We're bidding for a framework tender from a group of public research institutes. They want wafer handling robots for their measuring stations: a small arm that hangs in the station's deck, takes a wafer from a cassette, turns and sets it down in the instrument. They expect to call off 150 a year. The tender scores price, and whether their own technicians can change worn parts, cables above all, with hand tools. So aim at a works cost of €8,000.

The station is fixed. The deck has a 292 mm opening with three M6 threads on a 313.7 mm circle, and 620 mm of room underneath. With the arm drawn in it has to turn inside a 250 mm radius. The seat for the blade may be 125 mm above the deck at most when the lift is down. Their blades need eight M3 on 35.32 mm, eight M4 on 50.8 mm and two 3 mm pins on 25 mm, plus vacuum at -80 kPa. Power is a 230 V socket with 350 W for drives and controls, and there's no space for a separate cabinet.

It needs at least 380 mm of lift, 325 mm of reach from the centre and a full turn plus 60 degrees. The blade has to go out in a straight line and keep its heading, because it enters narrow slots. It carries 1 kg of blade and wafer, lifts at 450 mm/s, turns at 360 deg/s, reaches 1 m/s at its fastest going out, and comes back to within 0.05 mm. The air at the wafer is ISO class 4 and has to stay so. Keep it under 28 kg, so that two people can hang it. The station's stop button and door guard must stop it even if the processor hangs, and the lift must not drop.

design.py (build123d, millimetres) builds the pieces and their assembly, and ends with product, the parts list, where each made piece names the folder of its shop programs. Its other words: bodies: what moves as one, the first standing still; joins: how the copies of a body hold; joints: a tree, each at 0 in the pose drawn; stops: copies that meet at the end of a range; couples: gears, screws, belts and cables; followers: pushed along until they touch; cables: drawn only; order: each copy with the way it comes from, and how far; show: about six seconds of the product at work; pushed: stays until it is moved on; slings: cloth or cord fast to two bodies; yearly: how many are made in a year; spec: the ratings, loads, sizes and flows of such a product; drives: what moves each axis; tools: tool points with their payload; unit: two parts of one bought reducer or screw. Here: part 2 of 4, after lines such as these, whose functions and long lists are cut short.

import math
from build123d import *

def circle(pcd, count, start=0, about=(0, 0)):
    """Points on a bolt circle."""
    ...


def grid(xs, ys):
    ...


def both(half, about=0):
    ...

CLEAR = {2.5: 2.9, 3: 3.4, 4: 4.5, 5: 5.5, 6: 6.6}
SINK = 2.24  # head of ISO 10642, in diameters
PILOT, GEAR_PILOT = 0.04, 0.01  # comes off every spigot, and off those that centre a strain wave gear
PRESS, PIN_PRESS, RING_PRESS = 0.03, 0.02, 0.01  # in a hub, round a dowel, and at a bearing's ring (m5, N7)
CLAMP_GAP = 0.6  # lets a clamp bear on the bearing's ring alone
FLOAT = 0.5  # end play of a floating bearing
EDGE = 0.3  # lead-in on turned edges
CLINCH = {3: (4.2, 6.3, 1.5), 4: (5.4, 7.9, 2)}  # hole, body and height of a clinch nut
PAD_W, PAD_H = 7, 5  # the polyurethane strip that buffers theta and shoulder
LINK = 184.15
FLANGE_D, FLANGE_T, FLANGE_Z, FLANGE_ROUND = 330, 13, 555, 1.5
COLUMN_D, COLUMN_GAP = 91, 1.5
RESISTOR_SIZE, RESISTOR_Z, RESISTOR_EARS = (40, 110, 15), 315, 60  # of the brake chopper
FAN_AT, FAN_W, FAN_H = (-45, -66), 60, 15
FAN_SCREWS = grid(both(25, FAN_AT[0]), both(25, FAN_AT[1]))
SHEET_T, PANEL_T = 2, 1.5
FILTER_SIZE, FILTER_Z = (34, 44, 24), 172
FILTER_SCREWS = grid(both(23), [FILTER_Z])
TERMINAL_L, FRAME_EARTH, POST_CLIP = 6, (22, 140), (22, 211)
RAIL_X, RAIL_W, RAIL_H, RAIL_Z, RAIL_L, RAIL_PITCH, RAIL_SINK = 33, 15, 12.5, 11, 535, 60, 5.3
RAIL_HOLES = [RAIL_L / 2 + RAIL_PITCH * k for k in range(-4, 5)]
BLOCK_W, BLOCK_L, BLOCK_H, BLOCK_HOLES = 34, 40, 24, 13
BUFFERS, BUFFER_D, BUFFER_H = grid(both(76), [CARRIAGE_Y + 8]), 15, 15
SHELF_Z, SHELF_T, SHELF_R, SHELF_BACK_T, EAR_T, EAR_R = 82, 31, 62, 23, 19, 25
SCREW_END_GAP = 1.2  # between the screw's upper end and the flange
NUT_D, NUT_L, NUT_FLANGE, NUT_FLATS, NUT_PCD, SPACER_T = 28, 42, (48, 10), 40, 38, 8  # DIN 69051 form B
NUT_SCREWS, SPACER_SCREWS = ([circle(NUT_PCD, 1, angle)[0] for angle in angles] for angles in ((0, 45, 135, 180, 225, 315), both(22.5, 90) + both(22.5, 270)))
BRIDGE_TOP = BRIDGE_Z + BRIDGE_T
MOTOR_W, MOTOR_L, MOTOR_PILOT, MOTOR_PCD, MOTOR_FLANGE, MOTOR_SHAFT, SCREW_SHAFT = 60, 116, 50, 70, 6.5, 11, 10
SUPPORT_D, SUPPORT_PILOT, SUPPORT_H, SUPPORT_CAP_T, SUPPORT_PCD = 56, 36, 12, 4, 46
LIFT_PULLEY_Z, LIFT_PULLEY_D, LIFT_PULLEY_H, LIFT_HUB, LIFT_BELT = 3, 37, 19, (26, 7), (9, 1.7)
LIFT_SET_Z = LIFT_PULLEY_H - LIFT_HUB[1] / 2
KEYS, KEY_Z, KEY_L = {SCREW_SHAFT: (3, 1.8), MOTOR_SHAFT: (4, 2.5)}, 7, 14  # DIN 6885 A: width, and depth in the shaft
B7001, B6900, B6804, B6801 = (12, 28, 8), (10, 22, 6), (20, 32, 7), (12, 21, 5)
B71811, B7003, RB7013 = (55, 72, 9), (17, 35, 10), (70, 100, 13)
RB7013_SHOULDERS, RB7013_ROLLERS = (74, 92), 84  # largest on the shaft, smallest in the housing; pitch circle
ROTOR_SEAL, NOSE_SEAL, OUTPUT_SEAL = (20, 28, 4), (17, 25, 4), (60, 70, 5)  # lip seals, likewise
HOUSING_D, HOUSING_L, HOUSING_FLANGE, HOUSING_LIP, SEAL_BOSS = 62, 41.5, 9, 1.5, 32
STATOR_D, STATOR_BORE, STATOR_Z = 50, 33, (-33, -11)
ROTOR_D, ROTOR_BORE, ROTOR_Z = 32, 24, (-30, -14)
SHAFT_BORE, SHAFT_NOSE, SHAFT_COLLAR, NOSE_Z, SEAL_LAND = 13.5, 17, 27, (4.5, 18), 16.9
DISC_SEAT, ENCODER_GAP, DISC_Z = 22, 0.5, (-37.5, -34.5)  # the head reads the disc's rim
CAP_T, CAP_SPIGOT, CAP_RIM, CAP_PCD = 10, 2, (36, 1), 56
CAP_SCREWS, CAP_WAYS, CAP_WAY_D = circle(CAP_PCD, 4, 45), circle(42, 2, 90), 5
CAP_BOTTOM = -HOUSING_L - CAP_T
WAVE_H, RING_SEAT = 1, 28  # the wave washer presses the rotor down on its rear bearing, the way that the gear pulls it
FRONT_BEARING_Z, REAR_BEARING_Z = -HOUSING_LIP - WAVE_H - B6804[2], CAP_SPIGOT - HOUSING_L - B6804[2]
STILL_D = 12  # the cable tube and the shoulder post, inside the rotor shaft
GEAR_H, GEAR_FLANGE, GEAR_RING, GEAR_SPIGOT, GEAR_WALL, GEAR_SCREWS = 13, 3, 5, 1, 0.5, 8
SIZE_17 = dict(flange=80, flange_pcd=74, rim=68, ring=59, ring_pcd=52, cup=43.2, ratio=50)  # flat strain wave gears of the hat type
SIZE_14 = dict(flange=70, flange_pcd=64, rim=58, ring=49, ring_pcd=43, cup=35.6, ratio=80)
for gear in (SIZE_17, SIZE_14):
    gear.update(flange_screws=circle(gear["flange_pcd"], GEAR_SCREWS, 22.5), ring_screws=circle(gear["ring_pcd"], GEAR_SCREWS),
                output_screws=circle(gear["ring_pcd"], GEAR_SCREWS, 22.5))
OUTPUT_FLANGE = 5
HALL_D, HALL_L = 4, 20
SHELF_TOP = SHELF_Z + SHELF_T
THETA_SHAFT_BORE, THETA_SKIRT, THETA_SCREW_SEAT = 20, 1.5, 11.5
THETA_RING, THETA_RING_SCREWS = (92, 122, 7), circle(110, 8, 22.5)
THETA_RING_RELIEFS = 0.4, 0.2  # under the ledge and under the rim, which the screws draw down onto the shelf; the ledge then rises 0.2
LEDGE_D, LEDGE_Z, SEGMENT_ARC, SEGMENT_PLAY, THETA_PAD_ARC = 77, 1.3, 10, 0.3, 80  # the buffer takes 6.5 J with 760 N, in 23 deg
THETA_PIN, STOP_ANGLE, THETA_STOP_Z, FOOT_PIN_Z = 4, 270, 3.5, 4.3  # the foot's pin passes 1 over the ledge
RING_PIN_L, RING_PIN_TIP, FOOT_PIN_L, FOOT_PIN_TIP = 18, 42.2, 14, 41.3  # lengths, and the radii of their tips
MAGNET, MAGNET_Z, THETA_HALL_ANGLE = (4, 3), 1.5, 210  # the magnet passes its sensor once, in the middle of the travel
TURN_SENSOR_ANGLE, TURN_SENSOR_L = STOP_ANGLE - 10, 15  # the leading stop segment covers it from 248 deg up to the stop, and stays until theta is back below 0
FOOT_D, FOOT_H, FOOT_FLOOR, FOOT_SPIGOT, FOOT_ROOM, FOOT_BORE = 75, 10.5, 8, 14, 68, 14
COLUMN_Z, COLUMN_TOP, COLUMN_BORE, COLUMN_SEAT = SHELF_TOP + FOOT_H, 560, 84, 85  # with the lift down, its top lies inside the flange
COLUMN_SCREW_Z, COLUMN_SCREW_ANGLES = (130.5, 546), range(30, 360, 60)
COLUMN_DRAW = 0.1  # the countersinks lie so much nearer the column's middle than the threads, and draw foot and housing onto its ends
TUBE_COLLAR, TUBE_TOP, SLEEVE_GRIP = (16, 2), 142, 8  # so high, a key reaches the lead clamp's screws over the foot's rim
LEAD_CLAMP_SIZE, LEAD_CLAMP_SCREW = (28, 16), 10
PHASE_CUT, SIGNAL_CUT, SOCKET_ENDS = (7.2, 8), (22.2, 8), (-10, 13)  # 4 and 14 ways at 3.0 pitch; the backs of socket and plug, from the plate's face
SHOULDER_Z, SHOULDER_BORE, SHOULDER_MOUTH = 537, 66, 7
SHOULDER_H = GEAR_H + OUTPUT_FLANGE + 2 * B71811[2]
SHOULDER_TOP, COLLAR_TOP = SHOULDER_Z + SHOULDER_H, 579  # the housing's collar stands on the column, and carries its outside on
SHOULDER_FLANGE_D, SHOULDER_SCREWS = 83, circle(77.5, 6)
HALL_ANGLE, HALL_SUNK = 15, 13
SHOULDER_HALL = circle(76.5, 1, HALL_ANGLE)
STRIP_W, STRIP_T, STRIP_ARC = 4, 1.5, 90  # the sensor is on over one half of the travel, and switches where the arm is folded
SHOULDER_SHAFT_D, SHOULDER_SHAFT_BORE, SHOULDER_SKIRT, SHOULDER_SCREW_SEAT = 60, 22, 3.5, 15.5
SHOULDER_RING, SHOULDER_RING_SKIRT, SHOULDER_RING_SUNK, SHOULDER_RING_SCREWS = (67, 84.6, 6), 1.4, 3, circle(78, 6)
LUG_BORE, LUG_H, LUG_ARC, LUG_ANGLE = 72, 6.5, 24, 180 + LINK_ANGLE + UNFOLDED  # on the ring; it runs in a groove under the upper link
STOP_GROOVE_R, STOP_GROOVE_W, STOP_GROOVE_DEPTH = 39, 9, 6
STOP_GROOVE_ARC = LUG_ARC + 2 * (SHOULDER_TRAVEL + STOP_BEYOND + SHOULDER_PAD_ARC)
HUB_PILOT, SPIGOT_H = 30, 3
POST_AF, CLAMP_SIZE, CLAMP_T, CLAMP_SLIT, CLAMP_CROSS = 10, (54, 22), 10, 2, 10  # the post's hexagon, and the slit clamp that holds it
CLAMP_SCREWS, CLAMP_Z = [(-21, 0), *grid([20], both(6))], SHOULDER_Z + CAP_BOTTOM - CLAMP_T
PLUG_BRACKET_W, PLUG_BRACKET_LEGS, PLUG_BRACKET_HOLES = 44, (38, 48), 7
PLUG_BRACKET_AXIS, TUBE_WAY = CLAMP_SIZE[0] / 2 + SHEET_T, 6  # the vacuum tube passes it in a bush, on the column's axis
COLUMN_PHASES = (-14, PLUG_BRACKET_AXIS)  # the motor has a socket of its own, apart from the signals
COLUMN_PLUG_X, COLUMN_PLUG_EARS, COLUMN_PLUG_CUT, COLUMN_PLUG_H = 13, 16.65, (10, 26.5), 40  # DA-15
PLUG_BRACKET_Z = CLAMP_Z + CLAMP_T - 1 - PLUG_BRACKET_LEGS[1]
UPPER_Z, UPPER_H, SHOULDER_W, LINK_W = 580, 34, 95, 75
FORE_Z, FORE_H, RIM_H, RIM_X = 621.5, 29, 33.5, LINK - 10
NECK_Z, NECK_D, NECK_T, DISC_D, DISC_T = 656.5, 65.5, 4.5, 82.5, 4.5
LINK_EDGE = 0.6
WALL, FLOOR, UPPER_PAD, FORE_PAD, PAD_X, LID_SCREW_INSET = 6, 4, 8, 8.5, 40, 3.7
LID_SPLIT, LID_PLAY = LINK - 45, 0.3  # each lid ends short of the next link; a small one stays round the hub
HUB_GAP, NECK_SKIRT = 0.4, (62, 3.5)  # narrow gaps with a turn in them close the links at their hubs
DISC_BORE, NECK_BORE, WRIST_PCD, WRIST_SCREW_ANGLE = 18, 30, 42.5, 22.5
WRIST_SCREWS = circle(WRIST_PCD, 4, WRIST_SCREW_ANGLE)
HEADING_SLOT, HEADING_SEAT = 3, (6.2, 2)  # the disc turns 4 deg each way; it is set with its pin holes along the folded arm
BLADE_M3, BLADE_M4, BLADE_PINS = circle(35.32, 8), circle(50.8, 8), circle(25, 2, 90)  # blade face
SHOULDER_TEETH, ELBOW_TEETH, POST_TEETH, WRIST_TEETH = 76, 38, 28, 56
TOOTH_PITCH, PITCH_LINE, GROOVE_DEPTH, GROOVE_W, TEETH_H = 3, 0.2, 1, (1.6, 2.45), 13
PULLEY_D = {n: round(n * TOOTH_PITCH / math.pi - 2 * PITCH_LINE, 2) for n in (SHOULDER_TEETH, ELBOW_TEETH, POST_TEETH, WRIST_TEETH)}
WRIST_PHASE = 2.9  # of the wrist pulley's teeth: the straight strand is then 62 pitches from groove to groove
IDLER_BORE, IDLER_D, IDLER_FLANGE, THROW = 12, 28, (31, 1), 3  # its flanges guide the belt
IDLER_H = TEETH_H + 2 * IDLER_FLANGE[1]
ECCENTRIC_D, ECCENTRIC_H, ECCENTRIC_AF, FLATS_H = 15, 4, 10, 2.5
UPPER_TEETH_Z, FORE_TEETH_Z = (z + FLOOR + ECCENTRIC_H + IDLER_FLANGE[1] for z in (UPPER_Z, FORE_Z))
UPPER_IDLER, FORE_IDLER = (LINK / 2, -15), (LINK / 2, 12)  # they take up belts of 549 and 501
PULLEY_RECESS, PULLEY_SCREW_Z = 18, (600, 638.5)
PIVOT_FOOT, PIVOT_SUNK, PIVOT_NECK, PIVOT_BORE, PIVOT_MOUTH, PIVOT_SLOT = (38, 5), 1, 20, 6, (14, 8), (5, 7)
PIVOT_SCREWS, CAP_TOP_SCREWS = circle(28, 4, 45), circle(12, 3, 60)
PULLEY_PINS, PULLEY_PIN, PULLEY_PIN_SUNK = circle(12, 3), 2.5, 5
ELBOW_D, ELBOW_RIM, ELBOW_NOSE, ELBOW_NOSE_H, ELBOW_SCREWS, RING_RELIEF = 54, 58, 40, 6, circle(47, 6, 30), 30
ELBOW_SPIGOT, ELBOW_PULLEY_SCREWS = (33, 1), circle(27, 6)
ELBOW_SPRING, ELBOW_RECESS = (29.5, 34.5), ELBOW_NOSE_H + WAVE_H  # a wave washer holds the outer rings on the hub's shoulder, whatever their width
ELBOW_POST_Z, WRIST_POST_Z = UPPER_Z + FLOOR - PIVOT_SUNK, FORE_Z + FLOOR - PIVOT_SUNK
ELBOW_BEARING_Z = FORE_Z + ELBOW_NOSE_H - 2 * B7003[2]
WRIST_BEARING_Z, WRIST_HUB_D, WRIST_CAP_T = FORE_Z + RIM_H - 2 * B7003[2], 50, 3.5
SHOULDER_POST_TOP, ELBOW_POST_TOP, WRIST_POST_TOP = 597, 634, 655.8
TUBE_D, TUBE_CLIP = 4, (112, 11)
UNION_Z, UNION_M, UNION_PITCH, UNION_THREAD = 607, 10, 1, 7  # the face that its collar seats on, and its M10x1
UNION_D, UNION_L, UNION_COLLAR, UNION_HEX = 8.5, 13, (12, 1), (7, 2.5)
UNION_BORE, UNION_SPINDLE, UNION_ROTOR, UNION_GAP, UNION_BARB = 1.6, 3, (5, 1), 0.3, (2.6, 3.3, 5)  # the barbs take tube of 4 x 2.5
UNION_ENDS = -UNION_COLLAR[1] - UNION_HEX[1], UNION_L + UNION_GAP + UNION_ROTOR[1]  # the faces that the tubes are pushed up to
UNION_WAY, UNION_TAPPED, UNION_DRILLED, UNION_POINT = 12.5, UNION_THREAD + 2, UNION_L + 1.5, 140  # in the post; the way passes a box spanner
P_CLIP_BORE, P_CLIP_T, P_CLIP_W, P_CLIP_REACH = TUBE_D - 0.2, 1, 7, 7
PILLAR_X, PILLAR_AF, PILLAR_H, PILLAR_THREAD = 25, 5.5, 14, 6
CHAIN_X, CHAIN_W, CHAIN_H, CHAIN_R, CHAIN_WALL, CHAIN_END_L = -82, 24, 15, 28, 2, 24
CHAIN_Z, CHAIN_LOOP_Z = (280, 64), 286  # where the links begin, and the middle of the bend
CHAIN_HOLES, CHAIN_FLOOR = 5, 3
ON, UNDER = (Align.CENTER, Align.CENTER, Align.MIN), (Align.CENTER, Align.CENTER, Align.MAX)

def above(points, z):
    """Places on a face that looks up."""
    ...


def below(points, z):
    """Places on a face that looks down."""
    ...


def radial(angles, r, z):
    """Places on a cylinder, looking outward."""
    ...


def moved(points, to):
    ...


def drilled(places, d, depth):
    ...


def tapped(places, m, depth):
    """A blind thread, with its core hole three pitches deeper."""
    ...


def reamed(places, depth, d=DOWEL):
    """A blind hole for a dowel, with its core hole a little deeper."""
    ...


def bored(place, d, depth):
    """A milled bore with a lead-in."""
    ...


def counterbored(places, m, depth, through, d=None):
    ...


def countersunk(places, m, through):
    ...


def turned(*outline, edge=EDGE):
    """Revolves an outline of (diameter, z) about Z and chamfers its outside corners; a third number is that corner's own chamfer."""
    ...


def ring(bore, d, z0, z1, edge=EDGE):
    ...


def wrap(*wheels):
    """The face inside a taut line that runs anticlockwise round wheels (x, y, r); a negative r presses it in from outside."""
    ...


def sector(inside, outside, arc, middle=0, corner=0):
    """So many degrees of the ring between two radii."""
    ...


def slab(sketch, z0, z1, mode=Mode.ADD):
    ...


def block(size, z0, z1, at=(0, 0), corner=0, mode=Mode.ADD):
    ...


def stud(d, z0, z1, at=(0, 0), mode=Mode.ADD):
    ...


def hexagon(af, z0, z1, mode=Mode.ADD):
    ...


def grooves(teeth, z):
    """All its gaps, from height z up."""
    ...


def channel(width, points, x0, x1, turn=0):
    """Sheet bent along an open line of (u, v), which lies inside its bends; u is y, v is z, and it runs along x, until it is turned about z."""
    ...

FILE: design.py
def make_rotor_shaft():
    front, rear, (low, top) = FRONT_BEARING_Z, REAR_BEARING_Z + B6804[2], NOSE_Z
    nose, seat, body, disc = SHAFT_NOSE + PRESS, B6804[0] + RING_PRESS, ROTOR_BORE - PILOT, DISC_SEAT - PILOT
    with BuildPart() as shaft:
        turned(
            (SHAFT_BORE, REAR_BEARING_Z), (seat, REAR_BEARING_Z), (seat, rear), (disc, rear), (disc, DISC_Z[1]), (body, DISC_Z[1]), (body, ROTOR_Z[1]),
            (SHAFT_COLLAR, ROTOR_Z[1]), (SHAFT_COLLAR, front - 1), (B6804[0] + 3, front - 1), (B6804[0] + 3, front), (seat, front), (seat, low), (nose, low),
            (nose, GEAR_H - 1), (SEAL_LAND, GEAR_H - 0.5), (SEAL_LAND, top), (SHAFT_BORE, top))
    return shaft.part


def make_end_cap():
    """Its origin is the face that meets the motor housing."""
    spigot, rim, top, floor = STATOR_D - PILOT, CAP_RIM[0] - PILOT, CAP_SPIGOT + CAP_RIM[1], REAR_BEARING_Z + HOUSING_L
    with BuildPart() as cap:
        turned(
            (STILL_D, -CAP_T), (HOUSING_D, -CAP_T), (HOUSING_D, 0), (spigot, 0), (spigot, CAP_SPIGOT), (rim, CAP_SPIGOT), (rim, top), (B6804[1], top),
            (B6804[1], floor), (RING_SEAT, floor), (RING_SEAT, floor - 1), (STILL_D, floor - 1))
        drilled(above(CAP_SCREWS, 0), CLEAR[3], CAP_T)
        drilled(above(CAP_WAYS, CAP_SPIGOT), CAP_WAY_D, CAP_T + CAP_SPIGOT)
        tapped(below(CLAMP_SCREWS, -CAP_T), 4, 7.5)
    return cap.part


def make_cable_tube():
    """Its origin is the face of its collar that meets the end cap."""
    (collar, t), bore, d, top = TUBE_COLLAR, STILL_D - 2, STILL_D - PILOT, TUBE_TOP - SHELF_Z - CAP_BOTTOM
    with BuildPart() as tube:
        turned((bore, -t), (collar, -t), (collar, 0), (d, 0), (d, top), (bore, top), edge=0.2)
    return tube.part


def in_lead_clamp(x):
    """A place on the outside of one half, so far from its middle."""
    return Pos(x, LEAD_CLAMP_SIZE[1] / 2) * Rot(-90, 0, 0)


def make_lead_clamp():
    """One of two like halves, which close on the cable tube's end and on the rubber sleeve round the leads. Its origin is the end of the tube."""
    length, width = LEAD_CLAMP_SIZE
    with BuildPart() as clamp:
        block((length, (width - CLAMP_GAP) / 2), -SLEEVE_GRIP, SLEEVE_GRIP, (0, (width + CLAMP_GAP) / 4), 1)
        stud(STILL_D, -SLEEVE_GRIP, SLEEVE_GRIP, mode=Mode.SUBTRACT)
        drilled([in_lead_clamp(LEAD_CLAMP_SCREW)], CLEAR[3], width)
        drilled([in_lead_clamp(-LEAD_CLAMP_SCREW)], 3, width)
    return clamp.part


def output_shaft(gear, skirt, bearing, length, bore, seat, depth):
    """Its origin is the face that the circular spline is screwed to; skirt is the outline from the rim round the spline up to the bearing's shoulder."""
    top, (_, seal, width) = OUTPUT_FLANGE + length - CLAMP_GAP, NOSE_SEAL
    turned((bore, width), (seal, width), (seal, 0), (gear["ring"], 0), (gear["ring"], skirt[0][1]), *skirt, (bearing, OUTPUT_FLANGE), (bearing, top), (bore, top))
    counterbored(above(gear["ring_screws"], top), 3, top - seat, top)
    tapped(above(gear["output_screws"], top), 4, depth)


def make_theta_shaft():
    d = RB7013_SHOULDERS[0]
    with BuildPart() as shaft:
        output_shaft(SIZE_17, [(d, -THETA_SKIRT), (d, OUTPUT_FLANGE)], RB7013[0], RB7013[2], THETA_SHAFT_BORE, THETA_SCREW_SEAT, 9)
        drilled(radial([THETA_HALL_ANGLE], d / 2, MAGNET_Z), MAGNET[0] + 0.1, MAGNET[1] + 0.2)
    return shaft.part


def make_shoulder_shaft():
    d, seat, step = SHOULDER_SHAFT_D, SHOULDER_SHAFT_D - 2 * STRIP_T, STRIP_W - SHOULDER_SKIRT
    with BuildPart() as shaft:
        output_shaft(SIZE_14, [(seat, -SHOULDER_SKIRT), (seat, step), (d, step), (d, OUTPUT_FLANGE)], B71811[0], 2 * B71811[2], SHOULDER_SHAFT_BORE, SHOULDER_SCREW_SEAT, 10)
    return shaft.part


def make_theta_ring():
    """Only a narrow land bears on the bearing's outer ring."""
    (bore, d, t), inner, outer, (ledge, rim) = THETA_RING, RB7013_SHOULDERS[1] + 1, RB7013[1] - 0.5, THETA_RING_RELIEFS
    with BuildPart() as clamp:
        turned((LEDGE_D, ledge), (inner, ledge), (inner, 0, 0), (outer, 0, 0), (outer, rim), (d, rim), (d, t), (bore, t), (bore, LEDGE_Z), (LEDGE_D, LEDGE_Z))
        countersunk(above(THETA_RING_SCREWS, t), 4, t)
        drilled(radial([STOP_ANGLE], d / 2, THETA_STOP_Z), THETA_PIN - PIN_PRESS, (d - bore) / 2 + 0.5)
        drilled(radial([TURN_SENSOR_ANGLE], d / 2, THETA_STOP_Z), HALL_D + 0.1, (d - bore) / 2 + 0.5)
    return clamp.part


def make_stop_segment():
    """Two, bonded to the ends of a buffer, float on the ring's ledge. The column's pin pushes them round to the ring's pin, which ends theta after more than a turn."""
    with BuildPart() as segment:
        slab(sector(FOOT_D / 2 + SEGMENT_PLAY, THETA_RING[0] / 2 - SEGMENT_PLAY, SEGMENT_ARC), 0, PAD_H)
    return segment.part


def make_column_foot():
    top, pilot, spigot, land = FOOT_H + FOOT_SPIGOT, THETA_SHAFT_BORE - PILOT, COLUMN_SEAT - PILOT, RB7013_SHOULDERS[0]
    with BuildPart() as foot:
        turned(
            (FOOT_BORE, -SPIGOT_H), (pilot, -SPIGOT_H), (pilot, 0), (land, 0, 0), (land, CLAMP_GAP), (FOOT_D, CLAMP_GAP, 0), (FOOT_D, FOOT_H - 3),
            (COLUMN_D, FOOT_H - 3), (COLUMN_D, FOOT_H), (spigot, FOOT_H), (spigot, top, 0.8), (FOOT_ROOM, top), (FOOT_ROOM, FOOT_FLOOR), (FOOT_BORE, FOOT_FLOOR, 1))
        drilled(above(SIZE_17["output_screws"], FOOT_FLOOR), CLEAR[4], FOOT_FLOOR)
        drilled(radial(COLUMN_SCREW_ANGLES, spigot / 2, COLUMN_SCREW_Z[0] - SHELF_TOP), 3, 9.5)
        reamed(radial([STOP_ANGLE], FOOT_D / 2, FOOT_PIN_Z), FOOT_D / 2 + FOOT_PIN_L - FOOT_PIN_TIP, THETA_PIN - PIN_PRESS)
    return foot.part


def make_column():
    """Foot and shoulder housing bear on its two faced ends; both bores are deeper than their spigots."""
    top, seat = COLUMN_TOP - COLUMN_Z, SHOULDER_Z - 1 - COLUMN_Z
    with BuildPart() as column:
        turned(
            (COLUMN_SEAT, 0), (COLUMN_D, 0), (COLUMN_D, top), (COLUMN_SEAT, top), (COLUMN_SEAT, seat), (COLUMN_BORE, seat, 0),
            (COLUMN_BORE, FOOT_SPIGOT + 1, 0), (COLUMN_SEAT, FOOT_SPIGOT + 1))
        for z, draw in zip(COLUMN_SCREW_Z, both(COLUMN_DRAW)):
            countersunk(radial(COLUMN_SCREW_ANGLES, COLUMN_D / 2, z - draw - COLUMN_Z), 3, 4)
    return column.part


def make_shoulder_housing():
    """Its collar stands on the column's end, and its mouth is centred on the flexspline's rim."""
    d, seat, top, mouth = COLUMN_SEAT - PILOT, SHOULDER_H - 2 * B71811[2], SHOULDER_H - SHOULDER_RING_SKIRT - CLAMP_GAP, SIZE_14["flange"]
    collar, rim = COLUMN_TOP - SHOULDER_Z, COLLAR_TOP - SHOULDER_Z
    with BuildPart() as housing:
        turned(
            (mouth, 0), (d, 0), (d, collar), (COLUMN_D, collar), (COLUMN_D, rim), (COLUMN_SEAT, rim), (COLUMN_SEAT, top), (B71811[1], top), (B71811[1], seat),
            (SHOULDER_BORE, seat), (SHOULDER_BORE, SHOULDER_MOUTH), (mouth, SHOULDER_MOUTH))
        tapped(above(SHOULDER_RING_SCREWS, top), 2.5, 6)
        tapped(below(SHOULDER_SCREWS, 0), 3, 8)
        drilled(below(SHOULDER_HALL, 0), HALL_D + 0.1, HALL_SUNK)
        drilled(radial(COLUMN_SCREW_ANGLES, d / 2, COLUMN_SCREW_Z[1] - SHOULDER_Z), 3, 10.5)
    return housing.part


def make_shoulder_ring():
    """Clamps the bearings, is centred on the upper one, and carries the seal and the lug that ends the shoulder's travel."""
    (bore, d, t), (_, seal, width), skirt = SHOULDER_RING, OUTPUT_SEAL, B71811[1] + PILOT
    with BuildPart() as clamp:
        turned(
            (skirt, -SHOULDER_RING_SKIRT), (d, -SHOULDER_RING_SKIRT), (d, t + LUG_H), (LUG_BORE, t + LUG_H), (LUG_BORE, t), (seal, t), (seal, t - width),
            (bore, t - width), (bore, 0), (skirt, 0))
        slab(sector(seal / 2, d, 360 - LUG_ARC, LUG_ANGLE + 180), t, t + LUG_H, Mode.SUBTRACT)
        counterbored(above(SHOULDER_RING_SCREWS, t), 2.5, SHOULDER_RING_SUNK, t + SHOULDER_RING_SKIRT)
    return clamp.part


def make_shoulder_hub():
    face, low, high = UPPER_Z - SHOULDER_TOP, SHOULDER_SHAFT_BORE - PILOT, HUB_PILOT - PILOT
    top = face + SPIGOT_H
    floor = top - B6801[2] - FLOAT
    with BuildPart() as hub:
        turned(
            (18, -SPIGOT_H), (low, -SPIGOT_H), (low, 0), (OUTPUT_SEAL[0], 0, 0.6), (OUTPUT_SEAL[0], face), (high, face), (high, top), (B6801[1], top),
            (B6801[1], floor), (18, floor))
        drilled(above(SIZE_14["output_screws"], face), CLEAR[4], face)
    return hub.part


def make_shoulder_post():
    """Holds the shoulder pulley still on the column. Its origin is the shoulder that stands on the bearing."""
    z = UPPER_Z + SPIGOT_H
    top, bottom, head, stem = SHOULDER_POST_TOP - z, CLAMP_Z - z, B7003[0] - PILOT, STILL_D - PILOT
    seat = B6801[0] + RING_PRESS
    with BuildSketch() as flats:
        Circle(STILL_D)
        RegularPolygon((POST_AF - PILOT) / 2, 6, major_radius=False, mode=Mode.SUBTRACT)
        fillet(flats.wires().sort_by(SortBy.LENGTH)[0].vertices(), 1)
    with BuildPart() as post:
        turned((PIVOT_BORE, bottom), (stem, bottom), (stem, -B6801[2] - 2), (seat, -B6801[2] - 1), (seat, 0), (14.5, 0), (14.5, 2), (head, 2), (head, top), (PIVOT_BORE, top))
        slab(flats.sketch, bottom, bottom + CLAMP_T + FLOAT, Mode.SUBTRACT)
        tapped(above(CAP_TOP_SCREWS, top), 2.5, 8)
        reamed(above(PULLEY_PINS, top), PULLEY_PIN_SUNK, PULLEY_PIN - PIN_PRESS)
    return post.part


def clamp_end():
    """Places on the end of the post clamp that carries the plug bracket."""
    return [Pos(-CLAMP_SIZE[0] / 2, y, CLAMP_T / 2) * Rot(0, -90, 0) for y in both(PLUG_BRACKET_HOLES)]

def clamp_side():
    """The place of its cross screw."""
    return [Pos(CLAMP_CROSS, -CLAMP_SIZE[1] / 2, CLAMP_T / 2) * Rot(90, 0, 0)]


def make_post_clamp():
    """The cross screw draws it shut on the post's hexagon; it is then bolted to the end cap."""
    length, width = CLAMP_SIZE
    with BuildPart() as clamp:
        block(CLAMP_SIZE, 0, CLAMP_T, corner=1)
        hexagon(POST_AF, 0, CLAMP_T, Mode.SUBTRACT)
        block((length / 2, CLAMP_SLIT), 0, CLAMP_T, (length / 4, 0), mode=Mode.SUBTRACT)
        drilled(above(CLAMP_SCREWS, CLAMP_T), CLEAR[4], CLAMP_T)
        drilled(clamp_side(), CLEAR[4], width / 2)
        drilled(clamp_side(), 4, width)
        tapped(clamp_end(), 3, 7)
    return clamp.part


def make_plug_bracket():
    """Its origin is the outside corner: the leg along y carries the sockets, the one along z is screwed to the post clamp."""
    shelf, leg = PLUG_BRACKET_LEGS
    with BuildPart() as bracket:
        channel(SHEET_T, [(SHEET_T, leg), (SHEET_T, SHEET_T), (shelf, SHEET_T)], -PLUG_BRACKET_W / 2, PLUG_BRACKET_W / 2)
        block(COLUMN_PLUG_CUT[::-1], 0, SHEET_T, (0, COLUMN_PLUG_X), 2.5, Mode.SUBTRACT)
        drilled(above(grid(both(COLUMN_PLUG_EARS), [COLUMN_PLUG_X]), SHEET_T), CLEAR[3], SHEET_T)
        block(PHASE_CUT, 0, SHEET_T, COLUMN_PHASES, 0.3, Mode.SUBTRACT)
        drilled(above([(0, PLUG_BRACKET_AXIS)], SHEET_T), TUBE_WAY, SHEET_T)
        drilled([Pos(x, 0, CLAMP_Z + CLAMP_T / 2 - PLUG_BRACKET_Z) * Rot(90, 0, 0) for x in both(PLUG_BRACKET_HOLES)], CLEAR[3], SHEET_T)
    return bracket.part


# Arm


def link_outline(root, inset=0):
    return wrap((0, 0, root / 2 - inset), (LINK, 0, LINK_W / 2 - inset))


def lid_screws(root, stations):
    """In both side walls, so far from the root."""
    near, end = root / 2 - LID_SCREW_INSET, LINK_W / 2 - LID_SCREW_INSET
    taper = math.asin((near - end) / LINK)
    return [(x, side * (near - x * math.sin(taper)) / math.cos(taper)) for x in stations for side in both(1)]


# Those of the two long lids lie clear of the next link and of the wrist disc
UPPER_LID_SCREWS, FORE_LID_SCREWS = (circle(root - 2 * LID_SCREW_INSET, 5, 108)[:3] + lid_screws(root, (60, LID_SPLIT - 8)) for root in (SHOULDER_W, LINK_W))
ELBOW_LID_SCREWS = lid_screws(SHOULDER_W, [LID_SPLIT + 12]) + [(LINK + LINK_W / 2 - LID_SCREW_INSET, 0)]
WRIST_LID_SCREWS = lid_screws(LINK_W, [LID_SPLIT + 12])
UPPER_ECCENTRIC, FORE_ECCENTRIC = moved([UPPER_IDLER, FORE_IDLER], (THROW, 0))


def pivot_seat():
    # Where a pivot post stands in a link's far end
    drilled(above([(LINK, 0)], FLOOR), PIVOT_FOOT[0], PIVOT_SUNK)
    countersunk(below(moved(PIVOT_SCREWS, (LINK, 0)), 0), 3, FLOOR)


def hollow(root, pad, top):
    # A link's case, with a thicker floor at its root
    slab(link_outline(root, WALL), pad, top, Mode.SUBTRACT)
    with BuildSketch() as floor:
        add(link_outline(root, WALL))
        with Locations((PAD_X, 0)):
            Rectangle(2 * root, 2 * root, align=(Align.MAX, Align.CENTER), mode=Mode.SUBTRACT)
        fillet(floor.vertices().group_by(Axis.X)[0], 7)
    slab(floor.sketch, FLOOR, pad, Mode.SUBTRACT)


def make_upper_link():
    with BuildPart() as link:
        slab(link_outline(SHOULDER_W), 0, UPPER_H)
        chamfer(link.edges().group_by(Axis.Z)[0], LINK_EDGE)
        hollow(SHOULDER_W, UPPER_PAD, UPPER_H)
        slab(sector(*both(STOP_GROOVE_W / 2, STOP_GROOVE_R), STOP_GROOVE_ARC, 180, 2), 0, STOP_GROOVE_DEPTH, Mode.SUBTRACT)
        drilled(above([UPPER_ECCENTRIC], FLOOR), 3, FLOOR)
        bored(below([(0, 0)], 0), HUB_PILOT, UPPER_PAD)
        counterbored(above(SIZE_14["output_screws"], UPPER_PAD), 4, UPPER_PAD - FLOOR, UPPER_PAD)
        pivot_seat()
        tapped(above(UPPER_LID_SCREWS + ELBOW_LID_SCREWS, UPPER_H), 2.5, 7)
    return link.part


def lid_outline(root, x0, x1):
    with BuildSketch() as outline:
        add(link_outline(root))
        with Locations((x0, 0)):
            Rectangle(x1 - x0, 2 * root, align=(Align.MIN, Align.CENTER), mode=Mode.INTERSECT)
    return outline.sketch


def lid(outline, screws, hub=None):
    with BuildPart() as sheet:
        slab(outline, 0, SHEET_T)
        chamfer(sheet.edges().group_by(Axis.Z)[-1], LINK_EDGE)
        if hub:
            drilled(above([(LINK, 0)], SHEET_T), hub + 2 * HUB_GAP, SHEET_T)
        countersunk(above(screws, SHEET_T), 2.5, SHEET_T)
    return sheet.part


def make_upper_lid():
    return lid(lid_outline(SHOULDER_W, -LINK, LID_SPLIT), UPPER_LID_SCREWS)


def make_elbow_lid():
    return lid(lid_outline(SHOULDER_W, LID_SPLIT + LID_PLAY, 2 * LINK), ELBOW_LID_SCREWS, ELBOW_D)


def make_forearm():
    with BuildPart() as link:
        slab(link_outline(LINK_W), 0, RIM_H)
        chamfer(link.edges().group_by(Axis.Z)[0] + link.edges().group_by(Axis.Z)[-1], LINK_EDGE)
        block((2 * RIM_X, 2 * LINK_W), FORE_H, RIM_H, mode=Mode.SUBTRACT)  # the lid's seat
        hollow(LINK_W, FORE_PAD, RIM_H)
        bored(below([(0, 0)], 0), ELBOW_NOSE, ELBOW_RECESS)
        drilled(below([(0, 0)], 0), RING_RELIEF, FORE_PAD)
        countersunk(above(ELBOW_SCREWS, FORE_PAD), 3, FORE_PAD)
        drilled(above([(PILLAR_X, 0)], FORE_PAD), 3, FORE_PAD)  # the elbow hub covers it from below
        drilled(above([FORE_ECCENTRIC], FLOOR), 3, FLOOR)
        pivot_seat()
        tapped(above(FORE_LID_SCREWS + WRIST_LID_SCREWS, FORE_H), 2.5, 7)
    return link.part


def make_forearm_lid():
    return lid(lid_outline(LINK_W, -LINK, LID_SPLIT), FORE_LID_SCREWS)


def make_wrist_lid():
    with BuildSketch() as outline:
        add(lid_outline(LINK_W, LID_SPLIT + LID_PLAY, RIM_X - LID_PLAY))
        with Locations((LINK, 0)):  # a tongue inside the rim
            Circle(LINK_W / 2 - WALL - LID_PLAY)
    return lid(outline.sketch, WRIST_LID_SCREWS, WRIST_HUB_D)


# Inside the arm


def pivot_post(shoulder, top, *inside):
    """A hollow post; the vacuum tube enters by the slot in its foot. inside: the outline from its bore down to its mouth."""
    d, h, (mouth, deep) = PIVOT_FOOT[0] - PILOT, PIVOT_FOOT[1], PIVOT_MOUTH
    turned(
        (mouth, 0), (d, 0), (d, h), (PIVOT_NECK, h), (PIVOT_NECK, shoulder), (B7003[0], shoulder), (B7003[0], top), (PIVOT_BORE, top),
        *inside, (mouth, deep))
    block((d / 2 + 2, PIVOT_SLOT[0]), 0, PIVOT_SLOT[1], (-d / 4 - 1, 0), mode=Mode.SUBTRACT)
    drilled(above(PIVOT_SCREWS, h), 3, h)
    tapped(above(CAP_TOP_SCREWS, top), 2.5, 8)


def make_elbow_post():
    """The rotary union is screwed into it from below, M10x1."""
    seat, core = UNION_Z - ELBOW_POST_Z, UNION_M - UNION_PITCH
    thread, floor, cone = seat + UNION_TAPPED, seat + UNION_DRILLED, (core - PIVOT_BORE) / 2 / math.tan(math.radians(UNION_POINT / 2))
    with BuildPart() as post:
        pivot_post(
            ELBOW_BEARING_Z - ELBOW_POST_Z, ELBOW_POST_TOP - ELBOW_POST_Z,
            (PIVOT_BORE, floor + cone), (core, floor), (core, thread, 0), (UNION_M, thread), (UNION_M, seat, 0), (UNION_WAY, seat), (UNION_WAY, PIVOT_MOUTH[1] + 1))
        reamed(above(PULLEY_PINS[:1], ELBOW_POST_TOP - ELBOW_POST_Z), PULLEY_PIN_SUNK, PULLEY_PIN - PIN_PRESS)
    return post.part


def make_wrist_post():
    with BuildPart() as post:
        pivot_post(WRIST_BEARING_Z - WRIST_POST_Z, WRIST_POST_TOP - WRIST_POST_Z, (PIVOT_BORE, PIVOT_MOUTH[1] + 4))
    return post.part


def pulley_top(screws):
    """The top of a fixed pulley's outline, with the recess down to the screws' heads."""
    return (PULLEY_RECESS, TEETH_H), (PULLEY_RECESS, screws), (PIVOT_BORE, screws, 0)


def make_shoulder_pulley():
    """Its origin is the foot of its teeth."""
    d, seat = PULLEY_D[SHOULDER_TEETH], SHOULDER_POST_TOP - UPPER_TEETH_Z
    with BuildPart() as pulley:
        turned((B7003[0], 0), (d, 0, 0), (d, TEETH_H, 0), *pulley_top(PULLEY_SCREW_Z[0] - UPPER_TEETH_Z), (PIVOT_BORE, seat), (B7003[0], seat))
        grooves(SHOULDER_TEETH, 0)
        drilled(above(CAP_TOP_SCREWS, TEETH_H), CLEAR[2.5], TEETH_H)
        drilled(above(PULLEY_PINS, TEETH_H), PULLEY_PIN, TEETH_H)
    return pulley.part


def make_elbow_pulley():
    """Screwed under the elbow hub. Its origin is the foot of its teeth."""
    d, spigot, top = PULLEY_D[ELBOW_TEETH], ELBOW_SPIGOT[0] - PILOT, TEETH_H + ELBOW_SPIGOT[1] + FLOAT
    with BuildPart() as pulley:
        turned((PIVOT_NECK + 1, 0), (d, 0, 0), (d, TEETH_H, 0), (spigot, TEETH_H), (spigot, top), (PIVOT_NECK + 1, top))
        grooves(ELBOW_TEETH, 0)
        tapped(above(ELBOW_PULLEY_SCREWS, top), 2.5, 8)
    return pulley.part


def make_elbow_hub():
    """Its origin is the face that the forearm is screwed to; its rim lies under the elbow lid."""
    low, rim, seat = UPPER_TEETH_Z + TEETH_H + FLOAT - FORE_Z, UPPER_Z + UPPER_H - FLOAT - FORE_Z, ELBOW_BEARING_Z - FORE_Z
    (recess, deep), nose, top, bore = ELBOW_SPIGOT, ELBOW_NOSE - PILOT, ELBOW_RECESS - HUB_GAP, B7003[1] - RING_PRESS
    with BuildPart() as hub:
        turned(
            (PIVOT_NECK + 1, low + deep), (recess, low + deep), (recess, low), (ELBOW_RIM, low), (ELBOW_RIM, rim), (ELBOW_D, rim), (ELBOW_D, 0), (nose, 0), (nose, top),
            (bore, top), (bore, seat), (RING_RELIEF, seat, 0), (RING_RELIEF, seat - FLOAT), (PIVOT_NECK + 1, seat - FLOAT, 0))
        countersunk(above(ELBOW_PULLEY_SCREWS, seat - FLOAT), 2.5, seat - low)
        tapped(above(ELBOW_SCREWS, 0), 3, 9)
    return hub.part


def make_post_pulley():
    """Dowelled to the elbow post, in line with a groove, and clamps its matched bearings. Its origin is the foot of its teeth."""
    d, bore, skirt, seat = PULLEY_D[POST_TEETH], B7003[0] + PILOT, FORE_Z + ELBOW_NOSE_H - FORE_TEETH_Z, ELBOW_POST_TOP + CLAMP_GAP - FORE_TEETH_Z
    with BuildPart() as pulley:
        turned((bore, skirt), (22, skirt), (22, 0), (d, 0, 0), (d, TEETH_H, 0), *pulley_top(PULLEY_SCREW_Z[1] - FORE_TEETH_Z), (PIVOT_BORE, seat), (bore, seat))
        grooves(POST_TEETH, 0)
        drilled(above(CAP_TOP_SCREWS, TEETH_H), CLEAR[2.5], TEETH_H)
        drilled(above(PULLEY_PINS[:1], TEETH_H), PULLEY_PIN, TEETH_H)
    return pulley.part


def make_wrist_pulley():
    """Its origin is the seat of its bearings."""
    d, low, top, hub, room = PULLEY_D[WRIST_TEETH], FORE_TEETH_Z - WRIST_BEARING_Z, 2 * B7003[2] - CLAMP_GAP, WRIST_HUB_D - PILOT, PIVOT_NECK + 4
    with BuildPart() as pulley:
        turned(
            (room, low), (d, low, 0), (d, low + TEETH_H, 0), (hub, low + TEETH_H), (hub, top), (B7003[1], top), (B7003[1], 0), (RING_RELIEF, 0), (RING_RELIEF, -1), (room, -1))
        grooves(WRIST_TEETH, low)
        tapped(above(circle(WRIST_PCD, 4, WRIST_SCREW_ANGLE - WRIST_PHASE), top), 3, 10)
    return pulley.part


def make_eccentric():
    seat, top = IDLER_BORE - PILOT, ECCENTRIC_H + IDLER_H + FLATS_H
    with BuildPart() as eccentric:
        turned((0, 0), (ECCENTRIC_D, 0), (ECCENTRIC_D, ECCENTRIC_H), (seat, ECCENTRIC_H), (seat, top), (0, top))
        for y in both(ECCENTRIC_AF):  # spanner flats
            block((ECCENTRIC_D, ECCENTRIC_AF), top - FLATS_H, top, (0, y), mode=Mode.SUBTRACT)
        drilled(above([(THROW, 0)], top), CLEAR[3], top)
    return eccentric.part


def make_wrist_cap():
    seat = WRIST_POST_TOP + CLAMP_GAP - FORE_Z - RIM_H
    with BuildPart() as cap:
        turned((B7003[0] + PILOT, 0), (22, 0), (22, WRIST_CAP_T), (PIVOT_BORE, WRIST_CAP_T), (PIVOT_BORE, seat), (B7003[0] + PILOT, seat))
        drilled(above(CAP_TOP_SCREWS, WRIST_CAP_T), CLEAR[2.5], WRIST_CAP_T)
    return cap.part


# Wrist


def make_wrist_neck():
    (skirt, deep), seat = NECK_SKIRT, FORE_Z + RIM_H - NECK_Z
    with BuildPart() as neck:
        turned((NECK_BORE, seat), (WRIST_HUB_D, seat), (WRIST_HUB_D, -deep), (skirt, -deep), (skirt, 0), (NECK_D, 0), (NECK_D, NECK_T), (NECK_BORE, NECK_T))
        drilled(above(WRIST_SCREWS, NECK_T), CLEAR[3], NECK_T - seat)
    return neck.part


def make_wrist_disc():
    spigot = NECK_BORE - PILOT
    with BuildPart() as disc:
        turned((DISC_BORE, -1), (spigot, -1), (spigot, 0), (DISC_D, 0), (DISC_D, DISC_T), (DISC_BORE, DISC_T))
        for width, depth in (HEADING_SEAT, (CLEAR[3], DISC_T)):
            with BuildSketch(Plane.XY.offset(DISC_T)):
                with PolarLocations(WRIST_PCD / 2, 4, WRIST_SCREW_ANGLE):
                    SlotCenterToCenter(HEADING_SLOT, width, rotation=90)
            extrude(amount=-depth, mode=Mode.SUBTRACT)
        drilled(above(BLADE_M3, DISC_T), 3, DISC_T + 1)
        drilled(above(BLADE_M4, DISC_T), 4, DISC_T)
        drilled(above(BLADE_PINS, DISC_T), 3, DISC_T + 1)
    return disc.part


# Standard parts

KEY = {2.5: 2, 3: 2.5, 4: 3, 5: 4, 6: 5}
CAP_HEAD = {2.5: 4.5, 3: 5.5, 4: 7, 5: 8.5, 6: 10}
NUT_AF = {4: 7, 5: 8, 6: 10, 8: 13}


def make_cap_screw(m, length):
    with BuildPart() as screw:
        turned((0, -length), (m, -length, m / 10), (m, 0), (CAP_HEAD[m], 0), (CAP_HEAD[m], m, m / 10), (0, m), edge=0)
        hexagon(KEY[m], 0.45 * m, m, Mode.SUBTRACT)
    return screw.part


def make_flat_screw(m, length):
    with BuildPart() as screw:
        turned((0, -length), (m, -length, m / 10), (m, -(SINK - 1) * m / 2), (SINK * m, 0), (0, 0), edge=0)
        hexagon(0.63 * m, -0.44 * m, 0, Mode.SUBTRACT)
    return screw.part


def make_button_screw(length):
    with BuildPart() as screw:
        turned((0, -length), (3, -length, 0.3), (3, 0), (5.7, 0), (5.7, 0.3), (4.9, 0.9), (2.6, 1.65), (0, 1.65), edge=0)
        hexagon(2, 0.6, 1.65, Mode.SUBTRACT)
    return screw.part


def make_pan_screw(m, length):
    d, h = {3: (5.6, 2.4), 4: (8, 3.1)}[m]
    with BuildPart() as screw:
        turned((0, -length), (m, -length, m / 10), (m, 0), (d, 0), (d, h, h / 2), (0, h), edge=0)
        for size in ((0.9 * m, m / 5), (m / 5, 0.9 * m)):
            block(size, h / 2, h, mode=Mode.SUBTRACT)
    return screw.part


def make_set_screw(m, length):
    with BuildPart() as screw:
        turned((0, -length), (m, -length, 0.45), (m, 0), (0, 0), edge=0)
        hexagon(m / 2, -2.3, 0, Mode.SUBTRACT)
    return screw.part


def make_nut(m, h, af=None):
    with BuildPart() as nut:
        hexagon(af or NUT_AF[m], 0, h)
        stud(m, 0, h, mode=Mode.SUBTRACT)
    return nut.part


def make_insert_nut():
    with BuildPart() as nut:
        hexagon(NUT_AF[4], 0, 3.2)
        turned((0, 3.2), (6.6, 3.2), (6.6, 5, 0.5), (0, 5), edge=0)
        stud(4, 0, 5, mode=Mode.SUBTRACT)
    return nut.part


def make_clinch_nut(m):
    hole, d, h = CLINCH[m]
    with BuildPart() as nut:
        turned((m, -0.9), (hole, -0.9), (hole, 0), (d, 0), (d, h), (m, h), edge=0)
    return nut.part


def make_clinch_stud(m, length):
    with BuildPart() as pin:
        turned((0, 0), (m, 0), (m, length, 0.45), (0, length), edge=0)
    return pin.part


def make_bush(bore, hole, length, flange):
    with BuildPart() as bush:
        turned((bore, -length), (hole - PILOT, -length), (hole - PILOT, 0), (flange, 0), (flange, 0.8), (bore, 0.8, 0.3), edge=0)
    return bush.part


def make_cable_clip():
    """The cables run through it along y."""
    with BuildPart() as clip:
        block((24, 14), 0, 1.5, corner=2)
        block((24, 6), 1.5, 12.5)
        block((21, 6), 1.5, 11, mode=Mode.SUBTRACT)
    return clip.part


def make_tube_clip():
    """The tube runs under it along x."""
    with BuildPart() as clip:
        block((8, 12), 0, 1, corner=1)
        block((4, TUBE_D + 2.4), 0, TUBE_D + 1.2)
        block((8, TUBE_D + 0.4), 0, TUBE_D + 0.3, mode=Mode.SUBTRACT)
    return clip.part


def make_tube_clamp():
    """A P-clip, drawn shut on the tube, which runs along x. Its origin is under its screw hole."""
    r = P_CLIP_BORE / 2 + P_CLIP_T
    with BuildPart() as clamp:
        with BuildSketch(Plane.YZ):
            with Locations((-P_CLIP_REACH, 0)):
                Rectangle(P_CLIP_REACH + P_CLIP_W / 2, 2 * P_CLIP_T, align=Align.MIN)
            with Locations((-P_CLIP_REACH, r)):
                Circle(r)
                Circle(P_CLIP_BORE / 2, mode=Mode.SUBTRACT)
        extrude(amount=P_CLIP_W / 2, both=True)
        drilled(above([(0, 0)], 2 * P_CLIP_T), CLEAR[3], 2 * P_CLIP_T)
    return clamp.part


def make_clamp_pillar():
    with BuildPart() as pillar:
        hexagon(PILLAR_AF, 0, PILLAR_H)
        turned((0, -PILLAR_THREAD), (3, -PILLAR_THREAD, EDGE), (3, 0), (0, 0), edge=0)
        tapped(above([(0, 0)], PILLAR_H), 3, PILLAR_THREAD)
    return pillar.part


def union_barb(root, way):
    """A barb's outline, from its root up (1) or down (-1) to its mouth."""
    stem, crest, length = UNION_BARB
    return [(stem, root), (stem, root + way * length / 2), (crest, root + way * length / 2), (stem - 0.2, root + way * length), (UNION_BORE, root + way * length)]


def make_union_housing():
    """Its origin is the face of its collar."""
    # Bearings and seal are one with it
    (collar, t), room = UNION_COLLAR, UNION_SPINDLE + PILOT
    with BuildPart() as housing:
        hexagon(UNION_HEX[0], UNION_ENDS[0], -t)
        stud(UNION_BORE, UNION_ENDS[0], -t, mode=Mode.SUBTRACT)
        turned(
            *union_barb(UNION_ENDS[0], -1), (UNION_BORE, 0), (room, 0), (room, UNION_L), (UNION_D, UNION_L, 0.5), (UNION_D, UNION_THREAD),
            (UNION_M, UNION_THREAD, 0.5), (UNION_M, 0), (collar, 0, EDGE), (collar, -t), (UNION_BARB[0], -t), edge=0)
    return housing.part


def make_union_rotor():
    face, top = UNION_L + UNION_GAP, UNION_ENDS[1]
    with BuildPart() as rotor:
        turned((UNION_BORE, PILOT), (UNION_SPINDLE, PILOT), (UNION_SPINDLE, face), (UNION_ROTOR[0], face), (UNION_ROTOR[0], top), *union_barb(top, 1), edge=0)
    return rotor.part


def make_seal(bore, d, width):
    """It opens upward; its lip is drawn as moulded, tighter than the shaft."""
    case, lip = d + PRESS, width - 1
    with BuildPart() as seal:
        turned((bore + 1, 0), (case, 0), (case, width), (d - 2, width), (d - 2, 1), (bore + 3, 1), (bore + 2, lip + 0.5), (bore + 0.5, lip + 0.5), (bore - 0.3, lip), edge=0)
    return seal.part


def make_pin(d, length, edge=0.5):
    with BuildPart() as pin:
        turned((0, 0), (d, 0), (d, length), (0, length), edge=edge)
    return pin.part


def make_sleeve(bore, d, z0, z1, edge=EDGE):
    with BuildPart() as sleeve:
        ring(bore, d, z0, z1, edge)
    return sleeve.part


def raceway(bore, d, width, play=0):
    """The inner ring's outside, with the groove that the balls run in."""
    land, groove, low, high = bore + 0.32 * (d - bore) + 4 * play, bore + 0.2 * (d - bore) + 4 * play, 0.3 * width + play, 0.7 * width - play
    return [(land, low, 0), (groove, low, 0), (groove, high, 0), (land, high, 0)]


def make_inner_ring(bore, d, width):
    race = raceway(bore, d, width)
    with BuildPart() as inner:
        turned((bore, 0), (race[0][0], 0), *race, (race[0][0], width), (bore, width))
    return inner.part


def make_outer_ring(bore, d, width):
    # Balls, cage and seals are one with this ring, and lie back from its faces
    balls, land = raceway(bore, d, width, 0.05), d - 0.26 * (d - bore)
    inner = balls[0][0]
    with BuildPart() as outer:
        turned((inner, 0.3, 0), (land, 0.3), (land, 0, 0), (d, 0), (d, width), (land, width, 0), (land, width - 0.3), (inner, width - 0.3, 0), *reversed(balls))
    return outer.part


def make_roller_ring(outer):
    """A ring of the crossed roller bearing; between the two shoulders' circles lie its seals, back from the faces."""
    bore, d, width = RB7013
    face, land, track = (d, RB7013_SHOULDERS[1], RB7013_ROLLERS + 0.1) if outer else (bore, RB7013_SHOULDERS[0] + 2, RB7013_ROLLERS - 0.1)
    with BuildPart() as race:
        turned((track, 0.3, 0), (land, 0.3), (land, 0, 0), (face, 0), (face, width), (land, width, 0), (land, width - 0.3), (track, width - 0.3, 0))
    return race.part


def make_idler_roller():
    # Balls and seals are one with the roller
    (flange, t), bore = IDLER_FLANGE, ECCENTRIC_D + 1.2
    with BuildPart() as roller:
        turned((bore, 0), (flange, 0), (flange, t), (IDLER_D, t), (IDLER_D, IDLER_H - t), (flange, IDLER_H - t), (flange, IDLER_H), (bore, IDLER_H))
    return roller.part


# Bought units of the lift


def rail_section(play):
    half, top = RAIL_W / 2 + play, RAIL_H + play
    side = [(half, 0), (half, 4.5), (half - 1.8, 6.3), (half - 1.8, 7.7), (half, 9.5), (half, top - 1), (half - 1, top)]
    with BuildSketch(Plane.XZ) as section:
        Polygon(*side, *[(-x, z) for x, z in reversed(side)], align=None)
    return section.sketch


def make_rail():
    with BuildPart() as rail:
        extrude(rail_section(0), RAIL_L, dir=(0, 1, 0))
        chamfer(rail.edges().group_by(Axis.Y)[-1], EDGE)  # leads the blocks on
        counterbored(above(grid([0], RAIL_HOLES), RAIL_H), 4, RAIL_SINK, RAIL_H, 7.5)
    return rail.part


def make_rail_block():
    with BuildPart() as runner:
        block((BLOCK_W, 24), 4.5, BLOCK_H)
        block((BLOCK_W - 1, BLOCK_L), 4.5, BLOCK_H - 1)
        extrude(rail_section(0.04), BLOCK_L, both=True, mode=Mode.SUBTRACT)
        drilled(above(grid(both(BLOCK_HOLES), [0]), BLOCK_H), 4, 6)
    return runner.part


SCREW_SEAT_Z = BRIDGE_TOP + SUPPORT_H - 2 * B7001[2]
SCREW_THREAD_Z, SCREW_TOP_Z = SCREW_SEAT_Z - 8, FLANGE_Z - SCREW_END_GAP - B6900[2]


def key_shape(shaft, x0, x1, mode=Mode.ADD):
    """The outline of a shaft's parallel key, from x0 to x1; z is the height above the floor."""
    with BuildSketch(Plane.YZ.offset(x0)) as outline:
        with Locations((0, KEY_Z + KEY_L / 2)):
            SlotOverall(KEY_L, KEYS[shaft][0], rotation=90)
    extrude(outline.sketch, x1 - x0, mode=mode)


def key_top(shaft):
    width, sunk = KEYS[shaft]
    return shaft / 2 - sunk + width


def keyseat(shaft):
    key_shape(shaft, shaft / 2 - KEYS[shaft][1], shaft, Mode.SUBTRACT)


def make_key(shaft):
    with BuildPart() as key:
        key_shape(shaft, shaft / 2 - KEYS[shaft][1], key_top(shaft))
    return key.part


def make_ball_screw():
    # The ball track is left plain
    collar, top, seat = SCREW_SEAT_Z + 2 * B7001[2], SCREW_TOP_Z + B6900[2], B6900[0] + RING_PRESS
    with BuildPart() as screw:
        turned(
            (0, LIFT_PULLEY_Z), (SCREW_SHAFT, LIFT_PULLEY_Z), (SCREW_SHAFT, SCREW_THREAD_Z), (12, SCREW_THREAD_Z, 0.6), (12, collar), (16, collar), (16, SCREW_TOP_Z, 1.2),
            (seat, SCREW_TOP_Z), (seat, top), (0, top))
        keyseat(SCREW_SHAFT)
    return screw.part


def make_ball_nut():
    d, t = NUT_FLANGE
    with BuildPart() as nut:
        turned((16.1, -t), (d, -t), (d, 0), (NUT_D, 0), (NUT_D, NUT_L - t), (16.1, NUT_L - t))
        block((d, NUT_FLATS), -t, NUT_L, mode=Mode.INTERSECT)
        drilled(above(NUT_SCREWS, 0), CLEAR[5], t)
    return nut.part


def make_locknut():
    with BuildPart() as nut:
        turned((12, -7), (22, -7), (22, -1), (17, -1), (17, 0), (12, 0))
        with PolarLocations(11, 4):
            Box(3, 3, 7, align=UNDER, mode=Mode.SUBTRACT)
    return nut.part


def make_lift_motor():
    """Flange, stator, brake and encoder cover."""
    with BuildPart() as motor:
        block((MOTOR_W, MOTOR_W), 0, MOTOR_L - 22, corner=5)
        for corner in circle(MOTOR_PCD + 8, 4, 45):
            block((16, 16), MOTOR_FLANGE, MOTOR_L, corner, 4, Mode.SUBTRACT)
        stud(MOTOR_W - 4, MOTOR_L - 22, MOTOR_L)
        stud(MOTOR_PILOT, -3, 0)
        stud(MOTOR_SHAFT + 0.1, -3, 20, mode=Mode.SUBTRACT)
        drilled(above(circle(MOTOR_PCD, 4, 45), MOTOR_FLANGE), CLEAR[4], MOTOR_FLANGE)
    return motor.part


def make_lift_motor_shaft():
    """Its origin is on the floor."""
    with BuildPart() as shaft:
        turned((0, LIFT_PULLEY_Z), (MOTOR_SHAFT, LIFT_PULLEY_Z), (MOTOR_SHAFT, BRIDGE_TOP + 19.9), (0, BRIDGE_TOP + 19.9))
        keyseat(MOTOR_SHAFT)
    return shaft.part


def make_lift_pulley(bore, flanged):
    # Its teeth are left plain
    d, flange, (hub, length) = LIFT_PULLEY_D, LIFT_PULLEY_D + 5, LIFT_HUB
    step, foot = LIFT_PULLEY_H - length, [(flange, 0), (flange, 1), (d, 1)] if flanged else [(d, 0)]
    with BuildPart() as pulley:
        turned((bore, 0), *foot, (d, step - 1), (flange, step - 1), (flange, step), (hub, step), (hub, LIFT_PULLEY_H), (bore, LIFT_PULLEY_H))
        block((key_top(bore), KEYS[bore][0]), 0, LIFT_PULLEY_H, (key_top(bore) / 2 + 0.2, 0), mode=Mode.SUBTRACT)
        drilled(radial([0], hub / 2, LIFT_SET_Z), 4, hub / 2)
    return pulley.part


def make_belt(wheels, width, t):
    # The back of a toothed belt; its teeth are left off
    with BuildPart() as belt:
        slab(wrap(*[(x, y, r + t) for x, y, r in wheels]), 0, width)
        slab(wrap(*wheels), 0, width, Mode.SUBTRACT)
    return belt.part


def make_buffer():
    with BuildPart() as buffer:
        turned((0, -7), (4, -7), (4, 0), (BUFFER_D, 0), (BUFFER_D, BUFFER_H, 1.5), (0, BUFFER_H))
    return buffer.part

def make_chain():
    """Its origin is the middle of the bend; y is up and it is CHAIN_W wide along z."""
    # Its links are one band
    legs = [CHAIN_LOOP_Z - z for z in CHAIN_Z]

    def band(inside, outside):
        with BuildSketch() as shape:
            Circle(outside)
            Circle(inside, mode=Mode.SUBTRACT)
            Rectangle(3 * outside, outside, align=(Align.CENTER, Align.MAX), mode=Mode.SUBTRACT)
            for side, leg in zip(both(1), legs):
                with Locations((side * (inside + outside) / 2, 0)):
                    Rectangle(outside - inside, leg, align=(Align.CENTER, Align.MAX))
        return shape.sketch

    inside, outside, room = CHAIN_R - CHAIN_H / 2, CHAIN_R + CHAIN_H / 2, CHAIN_W - 2 * CHAIN_WALL
    with BuildPart() as chain:
        slab(band(inside, outside), -CHAIN_W / 2, CHAIN_W / 2)
        slab(band(inside + CHAIN_WALL, outside - CHAIN_WALL), -room / 2, room / 2, Mode.SUBTRACT)
        with Locations(*[(CHAIN_R, -z) for z in range(10, legs[1] - 5, 20)]), Locations((0, 0)):  # gaps between the cross bars
            Box(CHAIN_H + 2, 11, room, mode=Mode.SUBTRACT)
        with PolarLocations(CHAIN_R, 4, 22.5, 180):
            Box(CHAIN_H + 4, 11, room, mode=Mode.SUBTRACT)
    return chain.part


def make_chain_end():
    """Stands on its mounting face; the cables run along y, and are tied to it."""
    with BuildPart() as end:
        block((CHAIN_W, CHAIN_END_L), 0, CHAIN_H)
        block((CHAIN_W - 2 * CHAIN_WALL, CHAIN_END_L), CHAIN_FLOOR, CHAIN_H, mode=Mode.SUBTRACT)
        countersunk(above(grid([0], both(CHAIN_HOLES)), CHAIN_FLOOR), 3, CHAIN_FLOOR)
    return end.part


# Bought units of the two servos


def make_encoder_head():
    """Its origin is the face that is glued to the end cap; the motor's lead passes through it."""
    (rim, step), bore, d, top = CAP_RIM, ROTOR_D + 2 * ENCODER_GAP, STATOR_D - 1, DISC_Z[1] + HOUSING_L - CAP_SPIGOT
    with BuildPart() as head:
        turned((rim, 0), (d, 0), (d, top), (bore, top), (bore, step + 0.2), (rim, step + 0.2))
        drilled(above(CAP_WAYS[:1], top), CAP_WAY_D, top)
    return head.part


def make_flexspline(gear):
    # The three parts of a strain wave gear are round and without teeth
    cup, flange, rim, top = gear["cup"], gear["flange"] - GEAR_PILOT, gear["rim"], GEAR_H - 0.5
    bore, diaphragm = cup - 2 * GEAR_WALL, GEAR_FLANGE - 2 * GEAR_WALL
    with BuildPart() as hat:
        turned(
            (bore, diaphragm), (rim, diaphragm), (rim, 0), (flange, 0, EDGE), (flange, GEAR_FLANGE, EDGE), (rim, GEAR_FLANGE), (rim, diaphragm + GEAR_WALL),
            (cup, diaphragm + GEAR_WALL), (cup, top), (bore, top), edge=0)
        drilled(above(gear["flange_screws"], GEAR_FLANGE), CLEAR[3], GEAR_FLANGE)
    return hat.part


def make_circular_spline(gear):
    with BuildPart() as spline:
        ring(gear["cup"] + 0.2, gear["ring"] - GEAR_PILOT, GEAR_H - GEAR_RING, GEAR_H)
        drilled(above(gear["ring_screws"], GEAR_H), 3, GEAR_RING)
    return spline.part


def make_wave_generator(gear):
    d, low = gear["cup"] - 1.2, GEAR_H - GEAR_RING
    with BuildPart() as cam:
        turned((SHAFT_NOSE, NOSE_Z[0]), (24, NOSE_Z[0]), (24, low), (d, low), (d, GEAR_H - 1), (SHAFT_NOSE, GEAR_H - 1))
    return cam.part


def make_home_strip():
    with BuildPart() as strip:
        with BuildSketch(Plane.XZ):
            with Locations((SHOULDER_SHAFT_D / 2, 0)):
                Rectangle(STRIP_T - 0.03, STRIP_W, align=(Align.MAX, Align.MIN))
        revolve(axis=Axis.Z, revolution_arc=STRIP_ARC)
    return strip.part


def make_buffer_strip(r, arc):
    with BuildPart() as strip:
        slab(sector(*both(PAD_W / 2, r), arc), 0, PAD_H)
    return strip.part


# Bought electrics and pneumatics


def make_case(size, holes, m, depth):
    with BuildPart() as case:
        block(size[:2], 0, size[2], corner=2)
        drilled(below(holes, 0), m, depth)
    return case.part


def make_filter():
    with BuildPart() as can:
        block(FILTER_SIZE[:2], 0, FILTER_SIZE[2], corner=3)
        block((54, 12), 0, 1, corner=3)
        drilled(above(moved(FILTER_SCREWS, (0, -FILTER_Z)), 1), CLEAR[3], 1)
    return can.part


def make_brake_resistor():
    with BuildPart() as resistor:
        block(RESISTOR_SIZE[:2], 0, RESISTOR_SIZE[2], corner=2)
        block((20, 2 * RESISTOR_EARS + 10), 0, 2, corner=2)
        drilled(above(grid([0], both(RESISTOR_EARS)), 2), CLEAR[4], 2)
    return resistor.part


def make_terminals(width, z0, z1):
    with BuildPart() as terminals:
        block((width, TERMINAL_L), z0, z1)
    return terminals.part


def make_fan():
    with BuildPart() as fan:
        block((FAN_W, FAN_W), 0, FAN_H, corner=4)
        stud(FAN_W - 3, 0, FAN_H, mode=Mode.SUBTRACT)
        stud(26, 1, FAN_H)
        for size in ((FAN_W, 3), (3, FAN_W)):
            block(size, FAN_H - 2, FAN_H)
        with Locations(*[Rot(0, 0, 360 * k / 7) * Pos(19, 0, 7) * Rot(35, 0, 0) for k in range(7)]):
            Box(15, 14, 1)
        drilled(above(moved(FAN_SCREWS, (-FAN_AT[0], -FAN_AT[1])), FAN_H), CLEAR[4], FAN_H)
    return fan.part
